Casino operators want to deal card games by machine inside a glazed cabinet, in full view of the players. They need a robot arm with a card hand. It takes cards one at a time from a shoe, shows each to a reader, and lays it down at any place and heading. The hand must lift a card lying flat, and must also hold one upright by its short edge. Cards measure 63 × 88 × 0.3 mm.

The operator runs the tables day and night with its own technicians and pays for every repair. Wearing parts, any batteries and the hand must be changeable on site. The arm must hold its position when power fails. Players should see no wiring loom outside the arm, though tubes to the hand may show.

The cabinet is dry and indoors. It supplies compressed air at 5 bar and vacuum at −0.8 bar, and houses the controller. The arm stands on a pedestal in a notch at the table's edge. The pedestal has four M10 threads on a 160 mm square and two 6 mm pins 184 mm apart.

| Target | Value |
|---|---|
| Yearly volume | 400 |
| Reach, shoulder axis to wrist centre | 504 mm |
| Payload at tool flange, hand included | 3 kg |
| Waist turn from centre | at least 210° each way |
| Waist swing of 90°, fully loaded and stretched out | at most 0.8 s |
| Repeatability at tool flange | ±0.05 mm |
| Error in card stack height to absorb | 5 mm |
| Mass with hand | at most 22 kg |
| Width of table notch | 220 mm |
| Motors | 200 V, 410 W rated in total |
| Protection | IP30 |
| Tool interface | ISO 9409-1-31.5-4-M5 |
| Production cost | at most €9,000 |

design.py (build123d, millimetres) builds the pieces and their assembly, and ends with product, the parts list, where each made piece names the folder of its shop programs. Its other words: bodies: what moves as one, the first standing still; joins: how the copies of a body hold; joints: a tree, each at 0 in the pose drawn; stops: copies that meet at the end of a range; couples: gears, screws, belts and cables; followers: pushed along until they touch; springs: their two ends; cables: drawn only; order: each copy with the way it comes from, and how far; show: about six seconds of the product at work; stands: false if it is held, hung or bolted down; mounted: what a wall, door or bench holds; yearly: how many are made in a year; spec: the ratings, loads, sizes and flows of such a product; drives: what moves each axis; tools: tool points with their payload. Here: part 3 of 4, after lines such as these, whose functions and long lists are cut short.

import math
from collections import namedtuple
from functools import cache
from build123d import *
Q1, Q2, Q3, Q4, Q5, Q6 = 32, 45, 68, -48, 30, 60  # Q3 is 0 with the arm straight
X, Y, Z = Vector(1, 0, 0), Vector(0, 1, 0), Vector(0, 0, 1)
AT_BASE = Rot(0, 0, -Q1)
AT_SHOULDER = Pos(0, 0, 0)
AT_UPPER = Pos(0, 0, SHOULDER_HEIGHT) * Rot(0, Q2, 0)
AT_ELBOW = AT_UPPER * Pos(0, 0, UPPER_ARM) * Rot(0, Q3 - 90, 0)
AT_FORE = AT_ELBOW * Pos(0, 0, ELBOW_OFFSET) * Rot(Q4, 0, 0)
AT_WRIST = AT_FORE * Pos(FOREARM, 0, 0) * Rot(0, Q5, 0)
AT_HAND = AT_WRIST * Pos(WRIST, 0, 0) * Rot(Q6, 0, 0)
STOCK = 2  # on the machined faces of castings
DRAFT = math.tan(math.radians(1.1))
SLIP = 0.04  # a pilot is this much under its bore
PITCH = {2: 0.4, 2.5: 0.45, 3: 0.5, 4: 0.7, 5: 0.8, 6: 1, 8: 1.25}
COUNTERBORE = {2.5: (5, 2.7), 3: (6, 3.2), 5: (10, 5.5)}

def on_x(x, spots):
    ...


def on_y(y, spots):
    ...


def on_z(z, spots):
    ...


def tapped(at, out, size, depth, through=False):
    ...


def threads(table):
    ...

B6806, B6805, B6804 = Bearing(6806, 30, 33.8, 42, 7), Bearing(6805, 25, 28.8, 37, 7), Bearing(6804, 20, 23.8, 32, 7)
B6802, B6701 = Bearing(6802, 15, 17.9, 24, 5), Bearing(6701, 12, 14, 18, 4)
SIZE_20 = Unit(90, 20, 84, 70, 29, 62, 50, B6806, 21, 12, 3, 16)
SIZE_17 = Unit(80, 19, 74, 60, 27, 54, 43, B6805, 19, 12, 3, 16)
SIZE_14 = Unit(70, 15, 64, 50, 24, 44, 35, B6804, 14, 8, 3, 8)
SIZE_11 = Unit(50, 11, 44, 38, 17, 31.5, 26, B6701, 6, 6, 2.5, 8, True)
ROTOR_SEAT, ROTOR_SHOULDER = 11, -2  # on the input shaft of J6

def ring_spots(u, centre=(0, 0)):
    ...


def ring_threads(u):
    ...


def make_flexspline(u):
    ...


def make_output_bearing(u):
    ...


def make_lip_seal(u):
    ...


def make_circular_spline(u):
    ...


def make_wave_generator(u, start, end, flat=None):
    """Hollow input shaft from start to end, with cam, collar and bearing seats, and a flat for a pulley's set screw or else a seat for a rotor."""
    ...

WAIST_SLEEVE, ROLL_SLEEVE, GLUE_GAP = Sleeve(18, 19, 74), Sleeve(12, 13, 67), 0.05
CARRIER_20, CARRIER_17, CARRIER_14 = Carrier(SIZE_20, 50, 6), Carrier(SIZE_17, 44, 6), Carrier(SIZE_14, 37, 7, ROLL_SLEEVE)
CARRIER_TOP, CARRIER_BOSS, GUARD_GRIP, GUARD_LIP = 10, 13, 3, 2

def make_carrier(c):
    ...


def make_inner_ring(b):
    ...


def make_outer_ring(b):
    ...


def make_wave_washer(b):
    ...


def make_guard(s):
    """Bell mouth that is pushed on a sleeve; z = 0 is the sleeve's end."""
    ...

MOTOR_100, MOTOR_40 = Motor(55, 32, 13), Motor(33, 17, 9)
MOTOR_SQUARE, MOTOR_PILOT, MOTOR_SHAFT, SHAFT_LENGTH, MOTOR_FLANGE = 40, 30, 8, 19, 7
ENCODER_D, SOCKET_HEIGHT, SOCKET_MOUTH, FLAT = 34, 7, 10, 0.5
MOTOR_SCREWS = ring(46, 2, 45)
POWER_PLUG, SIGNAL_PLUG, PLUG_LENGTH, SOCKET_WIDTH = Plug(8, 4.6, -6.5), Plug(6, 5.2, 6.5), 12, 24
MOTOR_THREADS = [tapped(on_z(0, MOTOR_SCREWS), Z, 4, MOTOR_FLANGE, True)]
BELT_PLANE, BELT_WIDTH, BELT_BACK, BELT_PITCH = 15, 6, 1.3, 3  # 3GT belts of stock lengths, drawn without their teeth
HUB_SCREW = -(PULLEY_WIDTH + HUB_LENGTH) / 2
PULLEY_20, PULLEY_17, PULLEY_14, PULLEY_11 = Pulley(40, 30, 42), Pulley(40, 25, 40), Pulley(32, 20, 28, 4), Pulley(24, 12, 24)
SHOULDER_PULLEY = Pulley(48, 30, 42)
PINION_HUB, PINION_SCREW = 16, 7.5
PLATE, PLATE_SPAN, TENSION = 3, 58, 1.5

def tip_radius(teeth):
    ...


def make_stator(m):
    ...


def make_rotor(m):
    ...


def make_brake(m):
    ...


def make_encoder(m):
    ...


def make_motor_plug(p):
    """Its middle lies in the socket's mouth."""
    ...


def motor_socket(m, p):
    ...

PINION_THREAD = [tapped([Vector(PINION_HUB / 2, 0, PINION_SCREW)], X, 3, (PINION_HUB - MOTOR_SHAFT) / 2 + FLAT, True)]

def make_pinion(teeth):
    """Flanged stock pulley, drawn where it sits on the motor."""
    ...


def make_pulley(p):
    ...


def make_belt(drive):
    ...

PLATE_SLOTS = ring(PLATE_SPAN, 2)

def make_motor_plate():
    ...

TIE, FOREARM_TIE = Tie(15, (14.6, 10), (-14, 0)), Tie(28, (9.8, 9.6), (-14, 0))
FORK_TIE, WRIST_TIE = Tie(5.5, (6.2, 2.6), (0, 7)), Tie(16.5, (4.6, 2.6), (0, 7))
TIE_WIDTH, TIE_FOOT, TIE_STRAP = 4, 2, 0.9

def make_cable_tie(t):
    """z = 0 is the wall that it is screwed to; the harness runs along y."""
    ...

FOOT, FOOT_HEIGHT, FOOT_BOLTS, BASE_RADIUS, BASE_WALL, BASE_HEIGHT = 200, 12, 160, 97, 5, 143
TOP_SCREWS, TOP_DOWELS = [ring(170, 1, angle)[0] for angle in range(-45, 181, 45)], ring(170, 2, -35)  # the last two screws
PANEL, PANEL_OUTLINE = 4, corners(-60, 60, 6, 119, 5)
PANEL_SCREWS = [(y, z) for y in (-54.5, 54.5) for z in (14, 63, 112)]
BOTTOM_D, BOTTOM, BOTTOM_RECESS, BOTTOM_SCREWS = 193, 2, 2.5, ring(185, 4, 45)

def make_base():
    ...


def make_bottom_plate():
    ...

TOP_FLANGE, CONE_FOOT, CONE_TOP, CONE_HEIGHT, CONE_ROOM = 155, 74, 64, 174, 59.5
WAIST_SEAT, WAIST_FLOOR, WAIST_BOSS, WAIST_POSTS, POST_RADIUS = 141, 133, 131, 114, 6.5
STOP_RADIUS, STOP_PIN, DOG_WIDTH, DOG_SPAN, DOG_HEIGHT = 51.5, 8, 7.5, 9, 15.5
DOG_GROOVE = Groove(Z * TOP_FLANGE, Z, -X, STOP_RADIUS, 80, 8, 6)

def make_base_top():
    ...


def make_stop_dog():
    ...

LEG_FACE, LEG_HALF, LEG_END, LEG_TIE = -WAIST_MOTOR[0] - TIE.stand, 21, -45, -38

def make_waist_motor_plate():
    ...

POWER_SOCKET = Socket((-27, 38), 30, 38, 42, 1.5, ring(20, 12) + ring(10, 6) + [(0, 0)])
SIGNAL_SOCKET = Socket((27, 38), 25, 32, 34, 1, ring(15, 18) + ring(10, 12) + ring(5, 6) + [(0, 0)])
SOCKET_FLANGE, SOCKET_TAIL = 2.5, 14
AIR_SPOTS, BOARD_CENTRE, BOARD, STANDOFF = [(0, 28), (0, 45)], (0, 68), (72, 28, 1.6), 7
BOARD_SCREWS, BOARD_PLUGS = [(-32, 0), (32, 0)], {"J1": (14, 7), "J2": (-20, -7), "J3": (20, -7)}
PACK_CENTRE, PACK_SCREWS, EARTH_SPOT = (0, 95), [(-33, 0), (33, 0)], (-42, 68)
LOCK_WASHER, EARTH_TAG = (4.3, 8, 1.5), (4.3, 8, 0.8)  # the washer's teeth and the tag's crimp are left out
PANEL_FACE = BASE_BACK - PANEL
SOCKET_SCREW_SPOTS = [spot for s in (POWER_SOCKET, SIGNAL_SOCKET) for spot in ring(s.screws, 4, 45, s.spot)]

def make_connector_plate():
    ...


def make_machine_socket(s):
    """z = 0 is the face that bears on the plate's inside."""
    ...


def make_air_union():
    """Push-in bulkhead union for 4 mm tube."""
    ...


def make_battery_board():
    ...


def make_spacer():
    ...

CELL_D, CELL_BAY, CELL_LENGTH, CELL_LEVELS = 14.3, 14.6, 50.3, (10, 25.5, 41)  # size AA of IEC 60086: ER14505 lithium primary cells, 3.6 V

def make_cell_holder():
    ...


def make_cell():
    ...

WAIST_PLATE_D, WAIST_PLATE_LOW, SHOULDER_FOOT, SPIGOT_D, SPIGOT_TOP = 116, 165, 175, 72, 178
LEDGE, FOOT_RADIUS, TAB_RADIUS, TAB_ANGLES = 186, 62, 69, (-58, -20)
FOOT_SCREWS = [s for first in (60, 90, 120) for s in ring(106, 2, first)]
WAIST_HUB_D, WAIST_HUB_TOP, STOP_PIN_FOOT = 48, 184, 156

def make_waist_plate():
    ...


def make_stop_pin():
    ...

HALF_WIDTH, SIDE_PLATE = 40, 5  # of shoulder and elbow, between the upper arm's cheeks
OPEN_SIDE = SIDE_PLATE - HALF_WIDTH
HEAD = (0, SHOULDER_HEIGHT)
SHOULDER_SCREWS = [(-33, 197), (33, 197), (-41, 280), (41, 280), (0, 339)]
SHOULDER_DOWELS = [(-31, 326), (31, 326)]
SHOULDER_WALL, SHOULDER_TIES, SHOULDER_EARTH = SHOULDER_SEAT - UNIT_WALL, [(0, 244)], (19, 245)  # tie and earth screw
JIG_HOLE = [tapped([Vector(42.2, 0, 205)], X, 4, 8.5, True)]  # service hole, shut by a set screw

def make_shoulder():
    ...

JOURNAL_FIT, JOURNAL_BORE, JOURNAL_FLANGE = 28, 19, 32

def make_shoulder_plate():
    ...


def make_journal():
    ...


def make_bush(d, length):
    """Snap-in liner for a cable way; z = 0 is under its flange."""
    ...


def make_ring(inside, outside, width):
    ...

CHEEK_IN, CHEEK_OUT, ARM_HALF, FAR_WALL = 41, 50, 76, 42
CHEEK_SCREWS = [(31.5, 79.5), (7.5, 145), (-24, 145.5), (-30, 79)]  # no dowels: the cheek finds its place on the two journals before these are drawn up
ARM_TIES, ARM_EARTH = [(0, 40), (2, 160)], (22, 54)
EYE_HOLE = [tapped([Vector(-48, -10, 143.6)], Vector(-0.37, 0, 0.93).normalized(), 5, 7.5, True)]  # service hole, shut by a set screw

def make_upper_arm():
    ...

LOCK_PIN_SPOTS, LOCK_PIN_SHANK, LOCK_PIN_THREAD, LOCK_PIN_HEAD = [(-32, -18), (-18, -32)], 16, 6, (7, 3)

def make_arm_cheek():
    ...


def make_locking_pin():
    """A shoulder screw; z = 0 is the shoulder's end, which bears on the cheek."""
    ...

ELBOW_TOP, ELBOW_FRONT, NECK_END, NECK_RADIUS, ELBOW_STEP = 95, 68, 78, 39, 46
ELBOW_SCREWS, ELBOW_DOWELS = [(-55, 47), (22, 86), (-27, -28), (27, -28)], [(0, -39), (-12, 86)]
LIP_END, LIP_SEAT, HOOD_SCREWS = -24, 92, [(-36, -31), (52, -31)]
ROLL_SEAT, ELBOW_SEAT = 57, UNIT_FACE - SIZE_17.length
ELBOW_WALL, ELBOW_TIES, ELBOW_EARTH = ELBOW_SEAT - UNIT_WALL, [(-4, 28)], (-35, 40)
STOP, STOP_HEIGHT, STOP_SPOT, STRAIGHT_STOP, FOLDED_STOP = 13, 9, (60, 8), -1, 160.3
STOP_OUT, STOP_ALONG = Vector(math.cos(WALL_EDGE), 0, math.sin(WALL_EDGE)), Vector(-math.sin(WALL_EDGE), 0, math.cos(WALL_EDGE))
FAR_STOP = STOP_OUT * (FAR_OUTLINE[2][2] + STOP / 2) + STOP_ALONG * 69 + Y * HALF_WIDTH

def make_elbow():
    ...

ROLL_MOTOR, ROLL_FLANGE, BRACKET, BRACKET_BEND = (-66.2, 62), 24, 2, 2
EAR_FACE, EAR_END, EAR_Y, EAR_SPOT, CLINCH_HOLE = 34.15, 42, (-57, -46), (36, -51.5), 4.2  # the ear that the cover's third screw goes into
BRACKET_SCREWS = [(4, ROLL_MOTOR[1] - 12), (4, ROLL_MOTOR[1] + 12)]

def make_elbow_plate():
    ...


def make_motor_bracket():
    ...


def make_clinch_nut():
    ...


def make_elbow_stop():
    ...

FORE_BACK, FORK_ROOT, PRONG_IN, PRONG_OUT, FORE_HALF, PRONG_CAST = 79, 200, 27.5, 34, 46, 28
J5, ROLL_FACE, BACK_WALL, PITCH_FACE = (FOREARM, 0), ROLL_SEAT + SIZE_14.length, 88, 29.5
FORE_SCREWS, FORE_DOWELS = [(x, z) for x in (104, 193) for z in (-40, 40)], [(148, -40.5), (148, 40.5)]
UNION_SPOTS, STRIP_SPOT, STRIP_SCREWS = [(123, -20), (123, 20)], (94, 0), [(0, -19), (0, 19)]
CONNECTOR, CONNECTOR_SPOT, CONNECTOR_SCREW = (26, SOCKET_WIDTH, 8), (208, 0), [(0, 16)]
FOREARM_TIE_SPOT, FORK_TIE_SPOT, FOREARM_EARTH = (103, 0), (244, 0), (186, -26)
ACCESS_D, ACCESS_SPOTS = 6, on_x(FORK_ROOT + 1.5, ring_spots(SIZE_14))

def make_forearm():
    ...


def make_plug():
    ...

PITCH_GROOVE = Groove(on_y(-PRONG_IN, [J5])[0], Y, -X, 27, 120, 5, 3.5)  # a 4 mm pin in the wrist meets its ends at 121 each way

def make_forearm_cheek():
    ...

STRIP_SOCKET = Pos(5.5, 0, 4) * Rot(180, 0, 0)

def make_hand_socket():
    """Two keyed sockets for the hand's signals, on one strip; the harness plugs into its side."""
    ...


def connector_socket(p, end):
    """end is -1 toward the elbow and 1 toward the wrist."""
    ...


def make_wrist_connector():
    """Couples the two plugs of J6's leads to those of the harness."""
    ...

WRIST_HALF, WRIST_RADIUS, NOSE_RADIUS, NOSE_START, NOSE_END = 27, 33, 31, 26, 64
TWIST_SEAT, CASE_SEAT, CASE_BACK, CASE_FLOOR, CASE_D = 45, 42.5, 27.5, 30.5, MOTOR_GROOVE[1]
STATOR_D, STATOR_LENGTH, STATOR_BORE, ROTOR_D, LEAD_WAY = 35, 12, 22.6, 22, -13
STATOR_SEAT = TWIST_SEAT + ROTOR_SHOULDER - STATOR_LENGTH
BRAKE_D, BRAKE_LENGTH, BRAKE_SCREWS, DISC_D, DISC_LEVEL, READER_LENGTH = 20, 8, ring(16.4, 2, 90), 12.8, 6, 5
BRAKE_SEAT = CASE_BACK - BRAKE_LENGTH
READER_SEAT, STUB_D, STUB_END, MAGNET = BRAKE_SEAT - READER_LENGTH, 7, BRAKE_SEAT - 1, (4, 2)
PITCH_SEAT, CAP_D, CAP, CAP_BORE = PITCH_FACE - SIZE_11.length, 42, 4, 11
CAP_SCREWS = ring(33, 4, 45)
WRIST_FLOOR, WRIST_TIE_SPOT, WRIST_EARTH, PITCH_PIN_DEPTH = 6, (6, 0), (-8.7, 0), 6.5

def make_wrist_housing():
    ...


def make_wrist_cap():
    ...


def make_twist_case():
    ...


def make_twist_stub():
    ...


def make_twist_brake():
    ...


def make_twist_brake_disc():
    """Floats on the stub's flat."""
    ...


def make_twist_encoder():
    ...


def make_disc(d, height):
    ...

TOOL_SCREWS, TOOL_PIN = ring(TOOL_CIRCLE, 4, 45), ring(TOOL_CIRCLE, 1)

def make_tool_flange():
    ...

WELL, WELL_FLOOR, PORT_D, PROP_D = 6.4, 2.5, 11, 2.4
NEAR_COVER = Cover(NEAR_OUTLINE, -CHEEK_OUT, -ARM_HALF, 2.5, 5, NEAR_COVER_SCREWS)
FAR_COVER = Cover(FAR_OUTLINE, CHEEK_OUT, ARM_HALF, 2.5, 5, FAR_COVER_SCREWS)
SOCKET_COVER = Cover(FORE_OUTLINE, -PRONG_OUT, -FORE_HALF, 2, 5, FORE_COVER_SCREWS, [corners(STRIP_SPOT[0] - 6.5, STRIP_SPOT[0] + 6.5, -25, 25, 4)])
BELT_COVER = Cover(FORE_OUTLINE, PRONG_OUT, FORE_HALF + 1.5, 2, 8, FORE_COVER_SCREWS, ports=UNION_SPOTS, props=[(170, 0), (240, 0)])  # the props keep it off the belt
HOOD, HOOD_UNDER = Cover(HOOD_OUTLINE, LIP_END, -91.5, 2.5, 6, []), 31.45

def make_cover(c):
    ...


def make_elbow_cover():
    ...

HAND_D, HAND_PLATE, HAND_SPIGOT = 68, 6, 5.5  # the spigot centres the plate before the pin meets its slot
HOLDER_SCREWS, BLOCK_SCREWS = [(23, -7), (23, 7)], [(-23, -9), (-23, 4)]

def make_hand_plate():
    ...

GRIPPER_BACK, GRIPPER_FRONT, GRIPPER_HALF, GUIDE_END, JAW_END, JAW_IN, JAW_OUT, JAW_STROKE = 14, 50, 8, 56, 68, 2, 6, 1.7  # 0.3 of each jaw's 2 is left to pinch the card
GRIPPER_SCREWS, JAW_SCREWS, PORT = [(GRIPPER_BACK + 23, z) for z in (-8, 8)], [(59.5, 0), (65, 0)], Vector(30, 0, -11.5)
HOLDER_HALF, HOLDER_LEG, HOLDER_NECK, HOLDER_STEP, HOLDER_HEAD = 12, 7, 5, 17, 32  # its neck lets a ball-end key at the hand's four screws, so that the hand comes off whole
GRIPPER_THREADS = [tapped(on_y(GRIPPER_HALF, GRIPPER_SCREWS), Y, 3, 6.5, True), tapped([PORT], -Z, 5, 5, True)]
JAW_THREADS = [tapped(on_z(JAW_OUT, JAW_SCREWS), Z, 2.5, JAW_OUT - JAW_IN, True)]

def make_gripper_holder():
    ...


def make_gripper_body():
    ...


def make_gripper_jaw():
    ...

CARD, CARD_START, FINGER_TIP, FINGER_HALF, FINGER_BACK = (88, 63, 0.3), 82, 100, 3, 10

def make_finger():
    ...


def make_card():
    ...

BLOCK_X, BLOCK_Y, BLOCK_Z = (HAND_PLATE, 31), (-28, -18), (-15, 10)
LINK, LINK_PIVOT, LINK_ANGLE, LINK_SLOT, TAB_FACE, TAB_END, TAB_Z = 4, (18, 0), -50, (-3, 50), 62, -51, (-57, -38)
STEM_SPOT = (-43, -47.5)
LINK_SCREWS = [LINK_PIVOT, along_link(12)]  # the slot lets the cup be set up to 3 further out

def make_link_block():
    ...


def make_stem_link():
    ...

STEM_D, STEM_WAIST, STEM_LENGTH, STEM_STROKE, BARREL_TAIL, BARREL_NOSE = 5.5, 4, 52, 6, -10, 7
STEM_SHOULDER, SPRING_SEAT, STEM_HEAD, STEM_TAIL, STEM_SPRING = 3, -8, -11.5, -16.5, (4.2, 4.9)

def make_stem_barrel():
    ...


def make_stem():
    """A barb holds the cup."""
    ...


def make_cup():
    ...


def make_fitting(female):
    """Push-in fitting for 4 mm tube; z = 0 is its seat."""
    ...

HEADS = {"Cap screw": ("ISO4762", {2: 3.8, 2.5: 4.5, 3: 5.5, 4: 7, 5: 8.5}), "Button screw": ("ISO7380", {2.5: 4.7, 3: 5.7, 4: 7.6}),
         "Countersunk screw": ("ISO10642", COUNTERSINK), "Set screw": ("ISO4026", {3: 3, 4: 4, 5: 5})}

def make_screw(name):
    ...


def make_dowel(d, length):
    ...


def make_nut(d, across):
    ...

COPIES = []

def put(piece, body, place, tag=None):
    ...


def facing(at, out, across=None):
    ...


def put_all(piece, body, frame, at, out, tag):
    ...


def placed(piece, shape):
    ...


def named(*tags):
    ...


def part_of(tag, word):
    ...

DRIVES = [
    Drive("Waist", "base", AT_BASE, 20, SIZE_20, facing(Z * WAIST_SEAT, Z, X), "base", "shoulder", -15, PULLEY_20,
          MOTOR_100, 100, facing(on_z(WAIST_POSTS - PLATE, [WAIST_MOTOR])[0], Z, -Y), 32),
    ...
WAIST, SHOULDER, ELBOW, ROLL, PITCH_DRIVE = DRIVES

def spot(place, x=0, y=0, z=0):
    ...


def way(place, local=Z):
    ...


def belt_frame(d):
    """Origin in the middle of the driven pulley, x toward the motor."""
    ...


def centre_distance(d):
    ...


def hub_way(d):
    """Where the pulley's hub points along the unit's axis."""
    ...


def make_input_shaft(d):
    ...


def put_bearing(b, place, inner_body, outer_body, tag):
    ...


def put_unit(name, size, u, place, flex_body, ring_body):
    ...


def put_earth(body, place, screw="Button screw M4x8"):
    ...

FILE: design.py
def put_tie(piece, t, body, place, name=None):
    put(piece, body, place, f"{name or body} ties")
    put("Button screw M3x8", body, place * Pos(*t.screw, TIE_FOOT), f"{name or body} tie screws")


def put_sleeve(name, s, body, place):
    """place is at the end that is glued in, and looks along the sleeve."""
    put(f"{name} sleeve", body, place)
    put(f"{name} guard", body, place * Rot(180, 0, 0), f"{name} first guard")
    put(f"{name} guard", body, place * Pos(0, 0, s.length), f"{name} last guard")


PLUGS = {"Motor plug": POWER_PLUG, "Signal plug": SIGNAL_PLUG}
for d in DRIVES:
    unit, motor, low = d.frame * d.seat, d.frame * d.flange, d.name.lower()
    put_unit(d.name, d.size, d.unit, unit, d.flex_body, d.ring_body)
    pulley = unit * Pos(0, 0, d.shaft) * Rot(180 * (hub_way(d) > 0), 0, 0)
    put("Shoulder pulley" if d is SHOULDER else f"Pulley {d.size}", f"{low} input", pulley, f"{d.name} pulley")
    put(f"Set screw M3x{d.pulley.screw}", f"{low} input", pulley * facing((d.pulley.bore / 2 - FLAT + d.pulley.screw, 0, HUB_SCREW), X), f"{d.name} pulley screw")
    for piece, body in (("Stator", d.link), ("Rotor", f"{low} rotor"), ("Brake", d.link), ("Encoder", d.link)):
        put(f"{piece} {d.power} W", body, motor, f"{d.name} motor")
    for piece, p in PLUGS.items():
        put(piece, d.link, motor * motor_socket(d.motor, p), f"{d.name} plugs")
    put(f"Pinion {d.pinion}", f"{low} rotor", motor, f"{d.name} pinion")
    put("Set screw M3x4", f"{low} rotor", motor * facing((MOTOR_SHAFT / 2 - FLAT + 4, 0, PINION_SCREW), X), f"{d.name} pinion screw")
    put_all("Button screw M4x8", d.link, motor, on_z(BRACKET if d is ROLL else PLATE, MOTOR_SCREWS), Z, f"{d.name} motor screws")
    put(f"{d.name} belt", d.link, d.frame * belt_frame(d))
    if d is not ROLL:
        put("Waist motor plate" if d is WAIST else "Motor plate", d.link, motor, f"{d.name} mount")
        outside = d in (SHOULDER, ELBOW)
        put_all("Button screw M4x8" if d is PITCH_DRIVE else "Button screw M4x10", d.link, motor, on_z(PLATE * outside, PLATE_SLOTS), Z if outside else -Z, f"{d.name} plate screws")

AT_PANEL = AT_BASE * facing(X * PANEL_FACE, X, Y)
put("Base", "base", AT_BASE)
put("Base top", "base", AT_BASE)
put("Stop dog", "stop dog", AT_BASE * facing(DOG_GROOVE.centre - Z * DOG_GROOVE.depth + DOG_GROOVE.middle * (STOP_RADIUS - 0.1), Z, Y))
put_tie("Cable tie", TIE, "base", AT_BASE * WAIST.flange * facing((0, LEG_FACE, LEG_TIE), Y, X))
put_all("Dowel 4x12", "base", AT_BASE, on_z(BASE_HEIGHT - 6, TOP_DOWELS), Z, "base dowels")
put_all("Cap screw M5x20", "base", AT_BASE, on_z(TOP_FLANGE - COUNTERBORE[5][1], TOP_SCREWS), Z, "base top screws")
AT_BOTTOM = AT_BASE * facing(Z * BOTTOM_RECESS, -Z, X)
put("Bottom plate", "base", AT_BOTTOM)
put_all("Countersunk screw M3x6", "base", AT_BOTTOM, on_z(BOTTOM, BOTTOM_SCREWS), Z, "bottom screws")
put("Connector plate", "base", AT_PANEL)
EARTHS = {"base": AT_PANEL * Pos(*EARTH_SPOT, PANEL),
          **{body: frame * facing(on_y(wall, [at])[0], -Y, X) for body, frame, wall, at in (
              ("shoulder", AT_SHOULDER, SHOULDER_WALL, SHOULDER_EARTH), ("upper arm", AT_UPPER, -CHEEK_OUT, ARM_EARTH), ("elbow", AT_ELBOW, ELBOW_WALL, ELBOW_EARTH),
              ("forearm", AT_FORE, -PRONG_OUT, FOREARM_EARTH), ("wrist", AT_WRIST, WRIST_FLOOR, WRIST_EARTH))}}
for body, frame in EARTHS.items():
    put_earth(body, frame, "Button screw M4x6" if body == "base" else "Button screw M4x8")
put_all("Button screw M4x10", "base", AT_PANEL, on_z(0, PANEL_SCREWS), -Z, "panel screws")
for piece, s in (("Power socket", POWER_SOCKET), ("Machine socket", SIGNAL_SOCKET)):
    put(piece, "base", AT_PANEL * facing(on_z(PANEL, [s.spot])[0], -Z, -X), "sockets")
put_all("Cap screw M3x6", "base", AT_PANEL, on_z(PANEL + SOCKET_FLANGE, SOCKET_SCREW_SPOTS), Z, "socket screws")
put_all("Air union", "base", AT_PANEL, on_z(0, AIR_SPOTS), -Z, "air inlets")
put_all("Union nut", "base", AT_PANEL, on_z(PANEL, AIR_SPOTS), Z, "Union nut")
AT_BOARD, AT_PACK = AT_PANEL * Pos(*BOARD_CENTRE, PANEL + STANDOFF), AT_PANEL * Pos(*PACK_CENTRE, PANEL)
put_all("Spacer", "base", AT_BOARD, on_z(-STANDOFF, BOARD_SCREWS), Z, "Spacer")
put("Battery board", "base", AT_BOARD)
put_all("Cap screw M3x12", "base", AT_BOARD, on_z(BOARD[2], BOARD_SCREWS), Z, "board screws")
put("Cell holder", "base", AT_PACK)
put_all("Cap screw M3x6", "base", AT_PACK, on_z(2, PACK_SCREWS), Z, "holder screws")
put_all("Cell", "base", AT_PACK, [(-CELL_LENGTH / 2, (CELL_D - CELL_BAY) / 2, z) for z in CELL_LEVELS], X, "Cell")

put("Waist plate", "shoulder", AT_SHOULDER)
put("Stop pin", "shoulder", Pos(STOP_RADIUS, 0, 0), "waist stop pin")
put_sleeve("Waist", WAIST_SLEEVE, "shoulder", facing(Z * (WAIST_HUB_TOP + GUARD_GRIP), -Z))
put_all("Cap screw M3x10", "shoulder", AT_SHOULDER, on_z(SPIGOT_TOP - COUNTERBORE[3][1], ring_spots(SIZE_20)), Z, "Waist ring screws")
put("Shoulder", "shoulder", AT_SHOULDER)
put_all("Cap screw M5x20", "shoulder", AT_SHOULDER, on_z(LEDGE, FOOT_SCREWS[::2]), Z, "far foot screws")
put_all("Cap screw M5x20", "shoulder", AT_SHOULDER, on_z(LEDGE, FOOT_SCREWS[1::2]), Z, "near foot screws")
for name, frame, centre, screws, dowels in (("Shoulder", AT_SHOULDER, HEAD, SHOULDER_SCREWS, SHOULDER_DOWELS), ("Elbow", AT_ELBOW, (0, 0), ELBOW_SCREWS, ELBOW_DOWELS)):
    low, journal = name.lower(), frame * facing(on_y(-HALF_WIDTH, [centre])[0], -Y)
    put(f"{name} side plate", low, frame)
    put("Journal", low, journal, f"{name} journal")
    put("Cable bush 19", low, journal * Pos(0, 0, 9), f"{name} bush")
    put_bearing(B6805, journal * Pos(0, 0, CHEEK_IN - HALF_WIDTH), low, "upper arm", f"{name} bearing")
    put_all("Dowel 4x12", low, frame, on_y(OPEN_SIDE + 7, dowels), -Y, f"{name} dowels")
    put_all("Countersunk screw M4x12", low, frame, on_y(-HALF_WIDTH, screws), -Y, f"{name} side screws")

put("Upper arm", "upper arm", AT_UPPER)
put("Arm cheek", "upper arm", AT_UPPER)
put_all("Cap screw M4x16", "upper arm", AT_UPPER, on_y(-CHEEK_OUT, CHEEK_SCREWS), -Y, "cheek screws")
put_all("Locking pin", "upper arm", AT_UPPER, on_y(-CHEEK_OUT, LOCK_PIN_SPOTS), -Y, "locking pins")
COVERS = {"Cable cover": (NEAR_COVER, "upper arm", AT_UPPER), "Arm belt cover": (FAR_COVER, "upper arm", AT_UPPER),
          "Socket cover": (SOCKET_COVER, "forearm", AT_FORE), "Wrist belt cover": (BELT_COVER, "forearm", AT_FORE)}
for name, (c, body, frame) in COVERS.items():
    put(name, body, frame)
    put_all("Cap screw M3x8", body, frame, on_y(c.rim + math.copysign(WELL_FLOOR, c.rim), c.screws), Y * math.copysign(1, c.rim), f"{name} screws")

put("Elbow", "elbow", AT_ELBOW)
put("Motor bracket", "elbow", AT_ELBOW)
put_all("Button screw M3x6", "elbow", AT_ELBOW, on_y(-HALF_WIDTH - BRACKET, BRACKET_SCREWS), -Y, "bracket screws")
put_all("Clinch nut", "elbow", AT_ELBOW, on_z(EAR_FACE + BRACKET, [EAR_SPOT]), Z, "Clinch nut")
put("Elbow cover", "elbow", AT_ELBOW)
put_all("Button screw M3x8", "elbow", AT_ELBOW, on_z(HOOD_UNDER, [EAR_SPOT]), -Z, "ear screw")
put_all("Button screw M3x8", "elbow", AT_ELBOW, on_z(ELBOW_TOP - 0.1, HOOD_SCREWS), Z, "Elbow cover screws")
for name, place in (("folded", facing(on_y(-HALF_WIDTH, [STOP_SPOT])[0], -Y, X)), ("straight", facing(FAR_STOP, Y, STOP_OUT))):
    put("Elbow stop", "elbow", AT_ELBOW * place, f"{name} stop")
    put("Cap screw M4x12", "elbow", AT_ELBOW * place * Pos(0, 0, 4.5), f"{name} stop screw")

for body, frame, wall, ties in (("shoulder", AT_SHOULDER, SHOULDER_WALL, SHOULDER_TIES), ("upper arm", AT_UPPER, -CHEEK_OUT, ARM_TIES), ("elbow", AT_ELBOW, ELBOW_WALL, ELBOW_TIES)):
    for p in on_y(wall, ties):
        put_tie("Cable tie", TIE, body, frame * facing(p, -Y, X))
put_tie("Forearm tie", FOREARM_TIE, "forearm", AT_FORE * facing(on_y(PRONG_CAST, [FOREARM_TIE_SPOT])[0], -Y, Z))

put_tie("Fork tie", FORK_TIE, "forearm", AT_FORE * facing(on_y(-PRONG_OUT, [FORK_TIE_SPOT])[0], -Y, Z), "fork")
put_tie("Wrist tie", WRIST_TIE, "wrist", AT_WRIST * facing(on_y(WRIST_FLOOR, [WRIST_TIE_SPOT])[0], -Y, Z))
for screw, body, frame, (hole,) in (("Set screw M4x5", "shoulder", AT_SHOULDER, JIG_HOLE), ("Set screw M5x4", "upper arm", AT_UPPER, EYE_HOLE)):
    put(screw, body, frame * facing(hole.at[0] - hole.out, hole.out), f"{body} service screw")

AT_STRIP = AT_FORE * facing(on_y(-PRONG_OUT, [STRIP_SPOT])[0], -Y, X)
put("Forearm", "forearm", AT_FORE)
put_sleeve("Roll", ROLL_SLEEVE, "forearm", AT_FORE * facing(X * (ROLL_FACE + CARRIER_BOSS + GUARD_GRIP), -X))
put_all("Button screw M2.5x10", "forearm", AT_FORE, on_y(PRONG_OUT, ring_spots(SIZE_11, J5)), Y, "Pitch ring screws")
put_all("Air union", "forearm", AT_FORE, on_y(PRONG_OUT, UNION_SPOTS), Y, "air outlets")
put_all("Blanking plug", "forearm", AT_FORE, [Vector(FORK_ROOT + (p.Y + PRONG_IN + STOCK + 4) * DRAFT, p.Y, p.Z) for p in ACCESS_SPOTS], X, "Blanking plug")
put("Forearm cheek", "forearm", AT_FORE)
put_all("Dowel 4x12", "forearm", AT_FORE, on_y(6 - PRONG_IN, FORE_DOWELS), -Y, "forearm dowels")
put_all("Button screw M4x12", "forearm", AT_FORE, on_y(-PRONG_OUT, FORE_SCREWS), -Y, "forearm screws")
AT_CONNECTOR = AT_FORE * facing(on_y(-PRONG_OUT, [CONNECTOR_SPOT])[0], -Y, X)
put("Wrist connector", "forearm", AT_CONNECTOR)
put_all("Cap screw M3x8", "forearm", AT_CONNECTOR, on_z(2, CONNECTOR_SCREW), Z, "connector screw")
for end, name in ((-1, "harness"), (1, "lead")):
    for piece, p in PLUGS.items():
        put(piece, "forearm", AT_CONNECTOR * connector_socket(p, end), f"wrist {name} plugs")
put("Hand socket", "forearm", AT_STRIP)
put("Signal plug", "forearm", AT_STRIP * STRIP_SOCKET, "hand plug")
put_all("Cap screw M3x10", "forearm", AT_STRIP, on_z(8 - COUNTERBORE[3][1], STRIP_SCREWS), Z, "strip screws")

AT_CAP, AT_NOSE, AT_FLANGE = AT_WRIST * facing(Y * -WRIST_HALF, -Y, X), AT_WRIST * facing(X * 0, X, Y), AT_HAND * facing(X * 0, X, Y)
put("Wrist housing", "wrist", AT_WRIST)
put("Wrist cap", "wrist", AT_CAP)
put_all("Countersunk screw M3x10", "wrist", AT_CAP, on_z(0, CAP_SCREWS), Z, "cap screws")
put("Cable bush 11", "wrist", AT_CAP * Pos(0, 0, 6))
put_bearing(B6802, AT_CAP * Pos(0, 0, PRONG_IN - WRIST_HALF), "wrist", "forearm", "Wrist bearing")
put("Dowel 4x10", "wrist", AT_WRIST * facing((-PITCH_GROOVE.radius, PITCH_PIN_DEPTH - WRIST_HALF, 0), -Y), "pitch stop pin")
put("Twist case", "wrist", AT_NOSE)
put("Twist encoder", "wrist", AT_NOSE * Pos(0, 0, READER_SEAT))
put_all("Cap screw M2x16", "wrist", AT_NOSE, on_z(READER_SEAT, BRAKE_SCREWS), -Z, "brake screws")
put("Twist stator", "wrist", AT_NOSE * Pos(0, 0, STATOR_SEAT))
put("Twist rotor", "twist input", AT_NOSE * Pos(0, 0, STATOR_SEAT))
put("Twist stub", "twist input", AT_NOSE)
put("Twist brake", "wrist", AT_NOSE * Pos(0, 0, BRAKE_SEAT))
put("Twist brake disc", "twist input", AT_NOSE * Pos(0, 0, BRAKE_SEAT), "Twist brake")
put("Encoder magnet", "twist input", AT_NOSE * Pos(0, 0, STUB_END))
put_unit("Twist", 11, SIZE_11, AT_NOSE * Pos(0, 0, TWIST_SEAT), "wrist", "hand")

put("Tool flange", "hand", AT_FLANGE)
put_all("Cap screw M2.5x10", "hand", AT_FLANGE, on_z(-COUNTERBORE[2.5][1], ring_spots(SIZE_11)), Z, "Twist ring screws")
put_all("Dowel 5x10", "hand", AT_FLANGE, on_z(-6, TOOL_PIN), Z, "tool pin")
put("Hand plate", "hand", AT_FLANGE)
put_all("Countersunk screw M5x12", "hand", AT_FLANGE, on_z(HAND_PLATE, TOOL_SCREWS), Z, "hand screws")
put("Gripper holder", "hand", AT_HAND)
put_all("Cap screw M4x12", "hand", AT_HAND, on_x(HAND_PLATE + HOLDER_LEG, HOLDER_SCREWS), X, "gripper holder screws")
put("Gripper body", "hand", AT_HAND, "gripper")
put_all("Cap screw M3x12", "hand", AT_HAND, on_y(GRIPPER_HALF + HOLDER_LEG, GRIPPER_SCREWS), Y, "gripper screws")
put("Gripper fitting", "hand", AT_HAND * facing(PORT, -Z))
for body, frame in (("upper jaw", AT_HAND), ("lower jaw", AT_HAND * Rot(180, 0, 0))):
    put("Gripper jaw", body, frame, "gripper")
    put("Finger", body, frame, f"{body} finger")
    put_all("Cap screw M2.5x8", body, frame, on_z(FINGER_BACK, JAW_SCREWS), Z, f"{body} screws")
put("Card", "hand", AT_HAND * Pos(CARD_START, 0, 0))
AT_STEM = AT_HAND * facing(on_x(TAB_FACE + LINK, [STEM_SPOT])[0], X)
put("Link block", "hand", AT_HAND)
put_all("Countersunk screw M3x12", "hand", AT_FLANGE, on_z(0, BLOCK_SCREWS), -Z, "block screws")
put("Stem link", "hand", AT_HAND)
put_all("Button screw M4x12", "hand", AT_HAND, on_y(BLOCK_Y[0] - LINK, LINK_SCREWS), -Y, "link screws")
put("Stem barrel", "hand", AT_STEM, "buffer")
put("Stem spring", "hand", AT_STEM * Pos(0, 0, SPRING_SEAT), "buffer")
put("Suction stem", "stem", AT_STEM, "buffer")
put("Stem nut", "hand", AT_STEM * Pos(0, 0, -LINK - 4))
put("Stem fitting", "stem", AT_STEM * facing(Z * STEM_HEAD, -Z))
put("Suction cup", "stem", AT_STEM * Pos(0, 0, STEM_LENGTH - 4))

if __name__ == "__main__":
    assembly = Compound(children=[
        *placed("Base", make_base()),  # Base
        *placed("Base top", make_base_top()),  # Base top
        *placed("Stop dog", make_stop_dog()),  # Stop dog
        *placed("Bottom plate", make_bottom_plate()),  # Bottom plate
        *placed("Earth tag", make_ring(*EARTH_TAG)),  # Earth tag
        *placed("Lock washer", make_ring(*LOCK_WASHER)),  # Lock washer
        *placed("Cable tie", make_cable_tie(TIE)),  # Cable tie
        *placed("Forearm tie", make_cable_tie(FOREARM_TIE)),  # Forearm tie
        *placed("Fork tie", make_cable_tie(FORK_TIE)),  # Fork tie
        *placed("Wrist tie", make_cable_tie(WRIST_TIE)),  # Wrist tie
        *placed("Clinch nut", make_clinch_nut()),  # Clinch nut
        *placed("Locking pin", make_locking_pin()),  # Locking pin
        *placed("Wrist connector", make_wrist_connector()),  # Wrist connector
        *placed("Cable bush 19", make_bush(JOURNAL_BORE, 16)),  # Cable bush 19
        *placed("Cable bush 11", make_bush(CAP_BORE, 10)),  # Cable bush 11
        *placed("Waist guard", make_guard(WAIST_SLEEVE)),  # Waist guard
        *placed("Roll guard", make_guard(ROLL_SLEEVE)),  # Roll guard
        *placed("Connector plate", make_connector_plate()),  # Connector plate
        *placed("Power socket", make_machine_socket(POWER_SOCKET)),  # Power socket
        *placed("Machine socket", make_machine_socket(SIGNAL_SOCKET)),  # Machine socket
        *placed("Air union", make_air_union()),  # Air union
        *placed("Battery board", make_battery_board()),  # Battery board
        *placed("Spacer", make_spacer()),  # Spacer
        *placed("Cell holder", make_cell_holder()),  # Cell holder
        *placed("Cell", make_cell()),  # Cell
        *placed("Waist plate", make_waist_plate()),  # Waist plate
        *placed("Stop pin", make_stop_pin()),  # Stop pin
        *placed("Waist sleeve", make_ring(*WAIST_SLEEVE)),  # Waist sleeve
        *placed("Shoulder", make_shoulder()),  # Shoulder
        *placed("Shoulder side plate", make_shoulder_plate()),  # Shoulder side plate
        *placed("Journal", make_journal()),  # Journal
        *placed("Upper arm", make_upper_arm()),  # Upper arm
        *placed("Arm cheek", make_arm_cheek()),  # Arm cheek
        *placed("Cable cover", make_cover(NEAR_COVER)),  # Cable cover
        *placed("Arm belt cover", make_cover(FAR_COVER)),  # Arm belt cover
        *placed("Elbow", make_elbow()),  # Elbow
        *placed("Elbow side plate", make_elbow_plate()),  # Elbow side plate
        *placed("Elbow cover", make_elbow_cover()),  # Elbow cover
        *placed("Elbow stop", make_elbow_stop()),  # Elbow stop
        *placed("Motor bracket", make_motor_bracket()),  # Motor bracket
        *placed("Forearm", make_forearm()),  # Forearm
        *placed("Forearm cheek", make_forearm_cheek()),  # Forearm cheek
        *placed("Roll sleeve", make_ring(*ROLL_SLEEVE)),  # Roll sleeve
        *placed("Socket cover", make_cover(SOCKET_COVER)),  # Socket cover
        *placed("Wrist belt cover", make_cover(BELT_COVER)),  # Wrist belt cover
        *placed("Hand socket", make_hand_socket()),  # Hand socket
        *placed("Wrist housing", make_wrist_housing()),  # Wrist housing
        *placed("Wrist cap", make_wrist_cap()),  # Wrist cap
        *placed("Tool flange", make_tool_flange()),  # Tool flange
        *placed("Flexspline 20", make_flexspline(SIZE_20)),  # Flexspline 20
        *placed("Flexspline 17", make_flexspline(SIZE_17)),  # Flexspline 17
        *placed("Flexspline 14", make_flexspline(SIZE_14)),  # Flexspline 14
        *placed("Flexspline 11", make_flexspline(SIZE_11)),  # Flexspline 11
        *placed("Circular spline 20", make_circular_spline(SIZE_20)),  # Circular spline 20
        *placed("Circular spline 17", make_circular_spline(SIZE_17)),  # Circular spline 17
        *placed("Circular spline 14", make_circular_spline(SIZE_14)),  # Circular spline 14
        *placed("Circular spline 11", make_circular_spline(SIZE_11)),  # Circular spline 11
        *placed("Output bearing 20", make_output_bearing(SIZE_20)),  # Output bearing 20
        *placed("Output bearing 17", make_output_bearing(SIZE_17)),  # Output bearing 17
        *placed("Output bearing 14", make_output_bearing(SIZE_14)),  # Output bearing 14
        *placed("Output bearing 11", make_output_bearing(SIZE_11)),  # Output bearing 11
        *placed("Lip seal 20", make_lip_seal(SIZE_20)),  # Lip seal 20
        *placed("Lip seal 17", make_lip_seal(SIZE_17)),  # Lip seal 17
        *placed("Lip seal 14", make_lip_seal(SIZE_14)),  # Lip seal 14
        *placed("Lip seal 11", make_lip_seal(SIZE_11)),  # Lip seal 11
        *placed("Waist wave generator", make_input_shaft(WAIST)),  # Waist wave generator
        *placed("Shoulder wave generator", make_input_shaft(SHOULDER)),  # Shoulder wave generator
        *placed("Elbow wave generator", make_input_shaft(ELBOW)),  # Elbow wave generator
        *placed("Roll wave generator", make_input_shaft(ROLL)),  # Roll wave generator
        *placed("Pitch wave generator", make_input_shaft(PITCH_DRIVE)),  # Pitch wave generator
        *placed("Twist wave generator", make_wave_generator(SIZE_11, STATOR_SEAT - TWIST_SEAT, SIZE_11.length - 0.5)),  # Twist wave generator
        *placed("Stator 100 W", make_stator(MOTOR_100)),  # Stator 100 W
        *placed("Rotor 100 W", make_rotor(MOTOR_100)),  # Rotor 100 W
        *placed("Brake 100 W", make_brake(MOTOR_100)),  # Brake 100 W
        *placed("Encoder 100 W", make_encoder(MOTOR_100)),  # Encoder 100 W
        *placed("Stator 40 W", make_stator(MOTOR_40)),  # Stator 40 W
        *placed("Rotor 40 W", make_rotor(MOTOR_40)),  # Rotor 40 W
        *placed("Brake 40 W", make_brake(MOTOR_40)),  # Brake 40 W
        *placed("Encoder 40 W", make_encoder(MOTOR_40)),  # Encoder 40 W
        *placed("Motor plug", make_motor_plug(POWER_PLUG)),  # Motor plug
        *placed("Signal plug", make_motor_plug(SIGNAL_PLUG)),  # Signal plug
        *placed("Twist case", make_twist_case()),  # Twist case
        *placed("Twist stub", make_twist_stub()),  # Twist stub
        *placed("Twist brake", make_twist_brake()),  # Twist brake
        *placed("Twist brake disc", make_twist_brake_disc()),  # Twist brake disc
        *placed("Twist stator", make_ring(STATOR_BORE, STATOR_D, STATOR_LENGTH)),  # Twist stator
        *placed("Twist rotor", make_ring(ROTOR_SEAT + SLIP, ROTOR_D, STATOR_LENGTH)),  # Twist rotor
        *placed("Twist encoder", make_twist_encoder()),  # Twist encoder
        *placed("Encoder magnet", make_disc(*MAGNET)),  # Encoder magnet
        *placed("Motor plate", make_motor_plate()),  # Motor plate
        *placed("Waist motor plate", make_waist_motor_plate()),  # Waist motor plate
        *placed("Pulley 20", make_pulley(PULLEY_20)),  # Pulley 20
        *placed("Shoulder pulley", make_pulley(SHOULDER_PULLEY)),  # Shoulder pulley
        *placed("Pulley 17", make_pulley(PULLEY_17)),  # Pulley 17
        *placed("Pulley 14", make_pulley(PULLEY_14)),  # Pulley 14
        *placed("Pulley 11", make_pulley(PULLEY_11)),  # Pulley 11
        *placed("Pinion 20", make_pinion(20)),  # Pinion 20
        *placed("Pinion 32", make_pinion(32)),  # Pinion 32
        *placed("Waist belt", make_belt(WAIST)),  # Waist belt
        *placed("Shoulder belt", make_belt(SHOULDER)),  # Shoulder belt
        *placed("Elbow belt", make_belt(ELBOW)),  # Elbow belt
        *placed("Roll belt", make_belt(ROLL)),  # Roll belt
        *placed("Pitch belt", make_belt(PITCH_DRIVE)),  # Pitch belt
        *placed("Inner ring 6806", make_inner_ring(B6806)),  # Inner ring 6806
        *placed("Outer ring 6806", make_outer_ring(B6806)),  # Outer ring 6806
        *placed("Inner ring 6805", make_inner_ring(B6805)),  # Inner ring 6805
        *placed("Outer ring 6805", make_outer_ring(B6805)),  # Outer ring 6805
        *placed("Inner ring 6804", make_inner_ring(B6804)),  # Inner ring 6804
        *placed("Outer ring 6804", make_outer_ring(B6804)),  # Outer ring 6804
        *placed("Inner ring 6802", make_inner_ring(B6802)),  # Inner ring 6802
        *placed("Outer ring 6802", make_outer_ring(B6802)),  # Outer ring 6802
        *placed("Inner ring 6701", make_inner_ring(B6701)),  # Inner ring 6701
        *placed("Outer ring 6701", make_outer_ring(B6701)),  # Outer ring 6701
        *placed("Wave washer 6806", make_wave_washer(B6806)),  # Wave washer 6806
        *placed("Wave washer 6805", make_wave_washer(B6805)),  # Wave washer 6805
        *placed("Wave washer 6804", make_wave_washer(B6804)),  # Wave washer 6804
        *placed("Carrier 20", make_carrier(CARRIER_20)),  # Carrier 20
        *placed("Carrier 17", make_carrier(CARRIER_17)),  # Carrier 17
        *placed("Carrier 14", make_carrier(CARRIER_14)),  # Carrier 14
        *placed("Hand plate", make_hand_plate()),  # Hand plate
        *placed("Gripper holder", make_gripper_holder()),  # Gripper holder
        *placed("Gripper body", make_gripper_body()),  # Gripper body
        *placed("Gripper jaw", make_gripper_jaw()),  # Gripper jaw
        *placed("Gripper fitting", make_fitting(False)),  # Gripper fitting
        *placed("Finger", make_finger()),  # Finger
        *placed("Card", make_card()),  # Card
        *placed("Link block", make_link_block()),  # Link block
        *placed("Stem link", make_stem_link()),  # Stem link
        *placed("Stem barrel", make_stem_barrel()),  # Stem barrel
        *placed("Stem spring", make_ring(*STEM_SPRING, STEM_SHOULDER - SPRING_SEAT)),  # Stem spring
        *placed("Suction stem", make_stem()),  # Suction stem
        *placed("Stem nut", make_nut(8, 13)),  # Stem nut
        *placed("Union nut", make_nut(8, 13)),  # Union nut
        *placed("Blanking plug", make_plug()),  # Blanking plug
        *placed("Stem fitting", make_fitting(True)),  # Stem fitting
        *placed("Suction cup", make_cup()),  # Suction cup
        *placed("Dowel 4x10", make_dowel(4, 10)),  # Dowel 4x10
        *placed("Dowel 4x12", make_dowel(4, 12)),  # Dowel 4x12
        *placed("Dowel 5x10", make_dowel(5, 10)),  # Dowel 5x10
        *placed("Button screw M2.5x10", make_screw("Button screw M2.5x10")),  # Button screw M2.5x10
        *placed("Button screw M3x6", make_screw("Button screw M3x6")),  # Button screw M3x6
        *placed("Button screw M3x8", make_screw("Button screw M3x8")),  # Button screw M3x8
        *placed("Button screw M4x6", make_screw("Button screw M4x6")),  # Button screw M4x6
        *placed("Button screw M4x8", make_screw("Button screw M4x8")),  # Button screw M4x8
        *placed("Button screw M4x10", make_screw("Button screw M4x10")),  # Button screw M4x10
        *placed("Button screw M4x12", make_screw("Button screw M4x12")),  # Button screw M4x12
        *placed("Cap screw M2x16", make_screw("Cap screw M2x16")),  # Cap screw M2x16
        *placed("Cap screw M2.5x8", make_screw("Cap screw M2.5x8")),  # Cap screw M2.5x8
        *placed("Cap screw M2.5x10", make_screw("Cap screw M2.5x10")),  # Cap screw M2.5x10
        *placed("Cap screw M2.5x16", make_screw("Cap screw M2.5x16")),  # Cap screw M2.5x16
        *placed("Cap screw M2.5x20", make_screw("Cap screw M2.5x20")),  # Cap screw M2.5x20
        *placed("Cap screw M3x6", make_screw("Cap screw M3x6")),  # Cap screw M3x6
        *placed("Cap screw M3x8", make_screw("Cap screw M3x8")),  # Cap screw M3x8
        *placed("Cap screw M3x10", make_screw("Cap screw M3x10")),  # Cap screw M3x10
        *placed("Cap screw M3x12", make_screw("Cap screw M3x12")),  # Cap screw M3x12
        *placed("Cap screw M3x16", make_screw("Cap screw M3x16")),  # Cap screw M3x16
        *placed("Cap screw M3x25", make_screw("Cap screw M3x25")),  # Cap screw M3x25
        *placed("Cap screw M3x28", make_screw("Cap screw M3x28")),  # Cap screw M3x28
        *placed("Cap screw M4x12", make_screw("Cap screw M4x12")),  # Cap screw M4x12
        *placed("Cap screw M4x16", make_screw("Cap screw M4x16")),  # Cap screw M4x16
        *placed("Cap screw M5x20", make_screw("Cap screw M5x20")),  # Cap screw M5x20
        *placed("Countersunk screw M3x6", make_screw("Countersunk screw M3x6")),  # Countersunk screw M3x6
        *placed("Countersunk screw M3x10", make_screw("Countersunk screw M3x10")),  # Countersunk screw M3x10
        *placed("Countersunk screw M3x12", make_screw("Countersunk screw M3x12")),  # Countersunk screw M3x12
        *placed("Countersunk screw M4x12", make_screw("Countersunk screw M4x12")),  # Countersunk screw M4x12
        *placed("Countersunk screw M5x12", make_screw("Countersunk screw M5x12")),  # Countersunk screw M5x12
        *placed("Set screw M3x4", make_screw("Set screw M3x4")),  # Set screw M3x4
        *placed("Set screw M3x6", make_screw("Set screw M3x6")),  # Set screw M3x6
        *placed("Set screw M4x5", make_screw("Set screw M4x5")),  # Set screw M4x5
        *placed("Set screw M5x4", make_screw("Set screw M5x4")),  # Set screw M5x4
    ])

# ---------------------------------------------------------------- the product
WHITE, COVER_WHITE = "#dedfda paint", "#e4e5e1 plastic"
CASTING, BAR = "aluminium A356", "aluminium 6061-T6"
MADE = {
    **{name: (CASTING, WHITE) for name in ("Base", "Base top", "Shoulder", "Upper arm", "Elbow", "Forearm")},
    **{name: (BAR, WHITE) for name in ("Shoulder side plate", "Elbow side plate", "Arm cheek", "Forearm cheek", "Wrist housing")},
    **{name: ("ABS", COVER_WHITE) for name in (*COVERS, "Elbow cover")},
    **{name: (BAR, "aluminium") for name in ("Waist plate", "Wrist cap", "Pulley 20", "Pulley 17", "Pulley 14", "Pulley 11", "Link block")},
    **{name: (BAR, "#1d1d20 paint") for name in ("Hand plate", "Gripper holder")}, "Finger": ("aluminium 7075-T6", "#1d1d20 paint"),
    **{name: ("mild steel S235", "zinc steel") for name in ("Bottom plate", "Connector plate", "Motor plate", "Waist motor plate", "Motor bracket")},
    **{name: ("stainless steel 304", "stainless steel") for name in ("Waist sleeve", "Roll sleeve")}, "Elbow stop": (BAR, WHITE),
    "Journal": ("steel C45", "blackened steel"), "Tool flange": ("steel C45", "blackened steel"),
    "Stem link": ("structural steel S355", "zinc steel"), "Battery board": ("FR4", "green plastic"),
    **{name: ("steel C45", "blackened steel") for name in ("Carrier 20", "Carrier 17", "Carrier 14", "Stop dog")},
    "Shoulder pulley": (BAR, "aluminium"), "Twist case": (BAR, "aluminium"), "Twist stub": ("stainless steel 303", "stainless steel"),
    "Stop pin": ("alloy steel 42CrMo4", "blackened steel")}


def bought(name, finish, material, grams, table=(), male=()):
    listed = threads(table) + [{"male": True, "d": d, "pitch": PITCH[d], "from": [0, 0, a], "to": [0, 0, b]} for d, a, b in male]
    return {"bought": name, "finish": finish, "material": material, "grams": grams, **({"threads": listed} if listed else {})}


def belt_name(d):
    length = 2 * centre_distance(d) + BELT_PITCH * (d.pulley.teeth + d.pinion) / 2 + (tip_radius(d.pulley.teeth) - tip_radius(d.pinion)) ** 2 / centre_distance(d)
    return f"timing belt {round(length / BELT_PITCH) * BELT_PITCH}-3GT-6"


UNITS = {20: (SIZE_20, 100, (119, 319, 340, 2.4)), 17: (SIZE_17, 100, (96, 260, 224, 2)),  # sizes, ratio, grams of each part
         14: (SIZE_14, 50, (76, 164, 144, 1.7)), 11: (SIZE_11, 50, (41, 48, 64, 0.4))}
REDUCER = {size: f"strain wave reducer unit, size {size}, {ratio}:1, hollow shaft, crossed roller output bearing" for size, (_, ratio, _) in UNITS.items()}
SERVO = {100: "AC servo motor 200 V 100 W, 0.32 N m, 1.1 N m peak, 6700 rpm, with 24 V brake and absolute encoder",
         40: "AC servo motor 200 V 40 W, 0.13 N m, 0.38 N m peak, 6700 rpm, with 24 V brake and absolute encoder"}
FRAMELESS, GRIPPER = "frameless servo motor 35 x 12, 200 V 30 W, 0.1 N m, 0.3 N m peak", "parallel gripper, air cylinder of 10 mm bore, 4 mm stroke, 11 N at 5 bar, spring opened"

SMALL_BRAKE = "spring-applied holding brake 20 mm, 24 V 3 W, 0.06 N m"
BUFFER = "suction cup stem with spring buffer M8, 6 mm stroke, 1 to 2.2 N, barbed"

pieces = {name: {"folder": name.lower().replace(" ", "_"), "material": material, "finish": finish} for name, (material, finish) in MADE.items()}
for size, (u, _, grams) in UNITS.items():
    pieces[f"Flexspline {size}"] = bought(REDUCER[size], "steel", "alloy steel 42CrMo4", grams[0])
    pieces[f"Output bearing {size}"] = bought(REDUCER[size], "blackened steel", "bearing steel 100Cr6", grams[1])
    pieces[f"Circular spline {size}"] = bought(REDUCER[size], "steel", "bearing steel 100Cr6", grams[2], ring_threads(u))
    pieces[f"Lip seal {size}"] = bought(REDUCER[size], "black rubber", "rubber NBR", grams[3])
for name, size, grams in (("Waist", 20, 250), ("Shoulder", 20, 250), ("Elbow", 17, 157), ("Roll", 14, 107), ("Pitch", 11, 39), ("Twist", 11, 38)):
    pieces[f"{name} wave generator"] = bought(REDUCER[size], "steel", "bearing steel 100Cr6", grams)
for power, grams in ((100, (300, 85, 210, 35)), (40, (170, 50, 110, 25))):
    pieces[f"Stator {power} W"] = bought(SERVO[power], "black paint", "steel", grams[0], MOTOR_THREADS)
    pieces[f"Rotor {power} W"] = bought(SERVO[power], "steel", "steel", grams[1])
    pieces[f"Brake {power} W"] = bought(SERVO[power], "dark grey paint", "steel", grams[2])
    pieces[f"Encoder {power} W"] = bought(SERVO[power], "black plastic", "PBT-GF30", grams[3])
pieces |= {f"{d.name} belt": bought(belt_name(d), "black rubber", "rubber CR", round(centre_distance(d) / 20 + 1)) for d in DRIVES}
pieces |= {f"Pinion {teeth}": bought(f"timing pulley 3GT, {teeth} teeth, 8 mm bore, flanged", "aluminium", BAR, grams, PINION_THREAD) for teeth, grams in ((20, 8), (32, 18))}
pieces |= {f"{part} ring {size}": {"bought": f"BEARING {size}"} for part in ("Inner", "Outer") for size in (6805, 6804, 6802)}
for part, large, small in (("Inner", 9, 1), ("Outer", 16, 2)):
    pieces[f"{part} ring 6806"] = bought("ball bearing 6806-2RS, 30 x 42 x 7", "steel", "bearing steel 100Cr6", large)
    pieces[f"{part} ring 6701"] = bought(REDUCER[11], "steel", "bearing steel 100Cr6", small)
# Each wave washer holds its input shaft against the wave generator's thrust, up to the axis's peak torque.
pieces |= {f"Wave washer {b.number}": bought(f"wave washer for a {b.outer} mm bearing, free height 2.5, {newtons} N at 1", "blackened steel", "spring steel", grams)
           for b, newtons, grams in ((B6806, 130, 1.1), (B6805, 80, 0.7), (B6804, 50, 0.5))}
pieces |= {f"{name} guard": bought(f"push-on bell-mouth end bush for a {s.d} mm tube", "black plastic", "PA6", 0.5) for name, s in (("Waist", WAIST_SLEEVE), ("Roll", ROLL_SLEEVE))}
pieces |= {name: bought(f"releasable cable tie on a screw foot, {t.stand:g} mm stand-off", "black plastic", "PA6", grams)
           for name, t, grams in (("Cable tie", TIE, 1), ("Forearm tie", FOREARM_TIE, 1), ("Fork tie", FORK_TIE, 0.3), ("Wrist tie", WRIST_TIE, 0.5))}
pieces |= {c.piece: {"bought": f"{HEADS[kind][0]} M{c.piece.rsplit(' M', 1)[1]}", "finish": "zinc steel"} for c in COPIES for kind in HEADS if c.piece.startswith(kind)}
pieces |= {
    **{f"Dowel {size}": {"bought": f"ISO2338 {size}"} for size in ("4x10", "4x12", "5x10")}, "Stem nut": {"bought": "ISO4035 M8"}, "Union nut": {"bought": "ISO4035 M8"},
    "Cell": {"bought": "CELL AA"}, "Blanking plug": bought("blanking plug for a 6 mm hole", "white rubber", "rubber EPDM", 0.2),
    "Cable bush 19": bought("snap-in cable bush for a 19 mm hole", "black plastic", "PA6", 1), "Cable bush 11": bought("snap-in cable bush for an 11 mm hole", "black plastic", "PA6", 0.3),
    "Earth tag": bought("ring terminal M4 of the earth wire", "nickel", "copper", 0.3), "Lock washer": bought("serrated lock washer DIN 6798 A 4.3", "zinc steel", "spring steel", 0.2),
    "Clinch nut": {"bought": "CLINCH M3"},
    "Locking pin": bought("shoulder screw, 4 mm shoulder 16 long, M3 thread", "blackened steel", "alloy steel 42CrMo4", 2.7, male=[(3, 0, -LOCK_PIN_THREAD)]),
    "Wrist connector": bought("keyed coupler with a screw lug, 4 pins 250 V 4 A and, apart from them, 10 pins 30 V 1 A", "white plastic", "PA6", 5),
    "Twist stator": bought(FRAMELESS, "copper", "steel", 45), "Twist rotor": bought(FRAMELESS, "steel", "steel", 26),
    "Twist encoder": bought("magnetic multi-turn absolute encoder 5 V, 20 mm", "black plastic", "PBT-GF30", 2),
    "Twist brake": bought(SMALL_BRAKE, "dark grey paint", "steel", 13), "Twist brake disc": bought(SMALL_BRAKE, "steel", "steel", 0.7),
    "Encoder magnet": bought("encoder magnet 4 x 2, N35SH, magnetised across its diameter", "nickel", "steel", 0.2),
    "Motor plug": bought("keyed motor plug, 4 shrouded pins, 250 V 4 A", "white plastic", "PA6", 0.6),
    "Signal plug": bought("keyed signal plug, 10 pins, 30 V 1 A", "black plastic", "PA6", 0.5),
    "Power socket": bought("flanged circular connector, 30 mm shell, keyed, 19 pins, 500 V 10 A a pin", "nickel", "zinc", 70),
    "Machine socket": bought("flanged circular connector, 25 mm shell, keyed, screened, 37 pins, 60 V 5 A a pin", "nickel", "zinc", 50),
    "Air union": bought("push-in bulkhead union for 4 mm tube, M8", "nickel", "brass C360", 8, male=[(8, 0, -8)]),
    "Spacer": bought("nylon spacer 6 x 3.2 x 7", "white plastic", "PA6", 0.2),
    "Cell holder": bought("clip holder for three AA lithium cells 3.6 V, with a lead to each", "black plastic", "PP", 18),
    "Hand socket": bought("panel connector strip, 2 x 6 pins, 24 V 1 A", "black plastic", "PA6", 5),
    "Gripper body": bought(GRIPPER, "aluminium", BAR, 48, GRIPPER_THREADS), "Gripper jaw": bought(GRIPPER, "stainless steel", "stainless steel 420", 3, JAW_THREADS),

    "Gripper fitting": bought("push-in fitting for 4 mm tube, M5 male", "nickel", "brass C360", 4, male=[(5, 0, -4)]),
    "Stem fitting": bought("push-in fitting for 4 mm tube, M5 female", "blackened steel", "brass C360", 5, [tapped([Z * 0], -Z, 5, 6)]),
    "Suction stem": bought(BUFFER, "chrome", "brass C360", 9, male=[(5, STEM_HEAD, STEM_TAIL)]),
    "Stem barrel": bought(BUFFER, "chrome", "brass C360", 5, male=[(8, 0, BARREL_TAIL)]), "Stem spring": bought(BUFFER, "stainless steel", "stainless steel 304", 0.1),
    "Suction cup": bought("flat suction cup 14 mm", "black rubber", "silicone", 0.4),
    "Card": {**bought("playing card 63 x 88", "white plastic", "card", 1.7), "prop": True}}

# Rated: the motor's torque through belt and reducer at 70% (65% in sizes 14 and 11), and no more than the reducer's average load. Peak: within the motor's and the reducer's.
Joint = namedtuple("Joint", "name on moves frame local pose limits rated peak speed")
AXES = [Joint("waist", "base", "shoulder", AT_SHOULDER * Pos(0, 0, WAIST_SEAT + 10), Z, Q1, (-240, 240), 28, 82, 300),
        Joint("shoulder", "shoulder", "upper arm", AT_UPPER, Y, Q2, (-120, 120), 53, 107, 150),
        Joint("elbow", "upper arm", "elbow", AT_ELBOW, Y, Q3, (0, 160), 24, 54, 300),
        Joint("roll", "elbow", "forearm", AT_FORE * Pos(ROLL_SEAT + 8, 0, 0), X, Q4, (-200, 200), 6.8, 18, 450),
        Joint("pitch", "forearm", "wrist", AT_WRIST, Y, Q5, (-120, 120), 5, 8.3, 450),
        Joint("twist", "wrist", "hand", AT_HAND * Pos(-18, 0, 0), X, Q6, (-360, 360), 3.3, 8.3, 720)]


def hinge(name, on, moves, frame, local=Z, **more):
    return {"name": name, "type": "hinge", "on": on, "moves": moves, "at": list(frame.position), "axis": list(way(frame, local)), **more}


joints = [hinge(a.name, a.on, a.moves, a.frame, a.local, range=[limit - a.pose for limit in a.limits]) for a in AXES]
couples, drives = [], []
for a, d in zip(AXES, DRIVES):
    flex, spline, generator = (part_of(f"{d.name} unit", word) for word in ("Flexspline", "Circular", "generator"))
    ratio = UNITS[d.size][1] + (d.shaft < 0)
    joints += [hinge(f"{a.name} input", d.link, f"{a.name} input", d.frame * d.seat * Pos(0, 0, d.unit.length / 2)),
               hinge(f"{a.name} rotor", d.link, f"{a.name} rotor", d.frame * d.flange * Pos(0, 0, -10))]
    couples += [{"follows": f"{a.name} input", "drive": a.name, "ratio": -ratio if d in (ELBOW, PITCH_DRIVE) else ratio, "between": [generator, spline if d.shaft < 0 else flex], "unit": True},
                {"follows": f"{a.name} rotor", "drive": f"{a.name} input", "between": named(f"{d.name} pinion", f"{d.name} pulley"), "belt": f"{d.name} belt-1"}]
    drives.append({"joint": a.name, "by": named(f"{d.name} motor")[:2], "rated": a.rated, "peak": a.peak, "speed": a.speed, "brake": True})
twist = AXES[-1]
joints.append(hinge("twist input", "wrist", "twist input", AT_NOSE * Pos(0, 0, TWIST_SEAT + 8)))
couples.append({"follows": "twist input", "drive": "twist", "ratio": UNITS[11][1] + 1, "between": [part_of("Twist unit", word) for word in ("generator", "Circular")], "unit": True})
drives.append({"joint": "twist", "by": ["Twist stator-1", "Twist rotor-1"], "rated": twist.rated, "peak": twist.peak, "speed": twist.speed, "brake": True})
for k, jaw in enumerate(("upper jaw", "lower jaw")):
    joints.append({"name": jaw, "type": "slide", "on": "hand", "moves": jaw, "at": list(spot(AT_HAND, GUIDE_END - 3)), "axis": list(way(AT_HAND, Z * (1 - 2 * k))), "range": [0, JAW_STROKE]})
    drives.append({"joint": jaw, "by": ["Gripper body-1", f"Gripper jaw-{k + 1}"], "rated": 11, "peak": 11, "speed": 40})
DOG_TRAVEL = DOG_GROOVE.half - math.degrees((DOG_SPAN - DOG_GROOVE.width + DOG_WIDTH) / 2 / STOP_RADIUS)
joints += [hinge("stop dog", "base", "stop dog", AT_BASE * Pos(0, 0, TOP_FLANGE), range=[-DOG_TRAVEL, DOG_TRAVEL]),
           {"name": "buffer", "type": "slide", "on": "hand", "moves": "stem", "at": list(AT_STEM.position), "axis": list(way(AT_STEM, -Z)), "range": [0, STEM_STROKE]}]
followers = [{"joint": "stop dog", "between": ["Stop dog-1", *named("waist stop pin")], "pushed": True}]
springs = [{"copy": "Stem spring-1", "from": ["hand", list(spot(AT_STEM, z=SPRING_SEAT))], "to": ["stem", list(spot(AT_STEM, z=STEM_SHOULDER))]}]
# The mechanical stops of J1, J2, J3 and J5 lie just past the ranges that the controller keeps to; at J2 the two castings meet.
stops = [*({"joint": "stop dog", "at": at, "between": ["Stop dog-1", "Base top-1"]} for at in (-DOG_TRAVEL, DOG_TRAVEL)),
         *({"joint": "buffer", "at": at, "between": ["Suction stem-1", "Stem barrel-1"]} for at in (0, STEM_STROKE)),
         *({"joint": "shoulder", "at": at - Q2, "between": ["Upper arm-1", "Shoulder-1"]} for at in (-120.6, 122.1)),
         {"joint": "elbow", "at": STRAIGHT_STOP - Q3, "between": [*named("straight stop"), "Upper arm-1"]},
         {"joint": "elbow", "at": FOLDED_STOP - Q3, "between": [*named("folded stop"), "Arm cheek-1"]},
         *({"joint": "pitch", "at": at - Q5, "between": [*named("pitch stop pin"), "Forearm cheek-1"]} for at in (-121, 121))]


def step(tags, frame, local, travel=40):
    tags = [tags] if isinstance(tags, str) else tags
    return {"put": [tag for tag in tags if tag[0] == "@"] + named(*tags), "from": list(way(frame, local)), "travel": travel}


def drive_in(tag, travel=30):
    """Screws, pins and fittings go in along their own axis."""
    return step(tag, next(c.place for c in COPIES if c.tag == tag), Z, travel)


def group(name, first, *steps):
    return {"group": name, "steps": [{"put": named(first)}, *steps]}


def pulley_on(d):
    return [step(f"{d.name} pulley", d.frame * d.seat, Z * math.copysign(1, d.shaft)), drive_in(f"{d.name} pulley screw")]
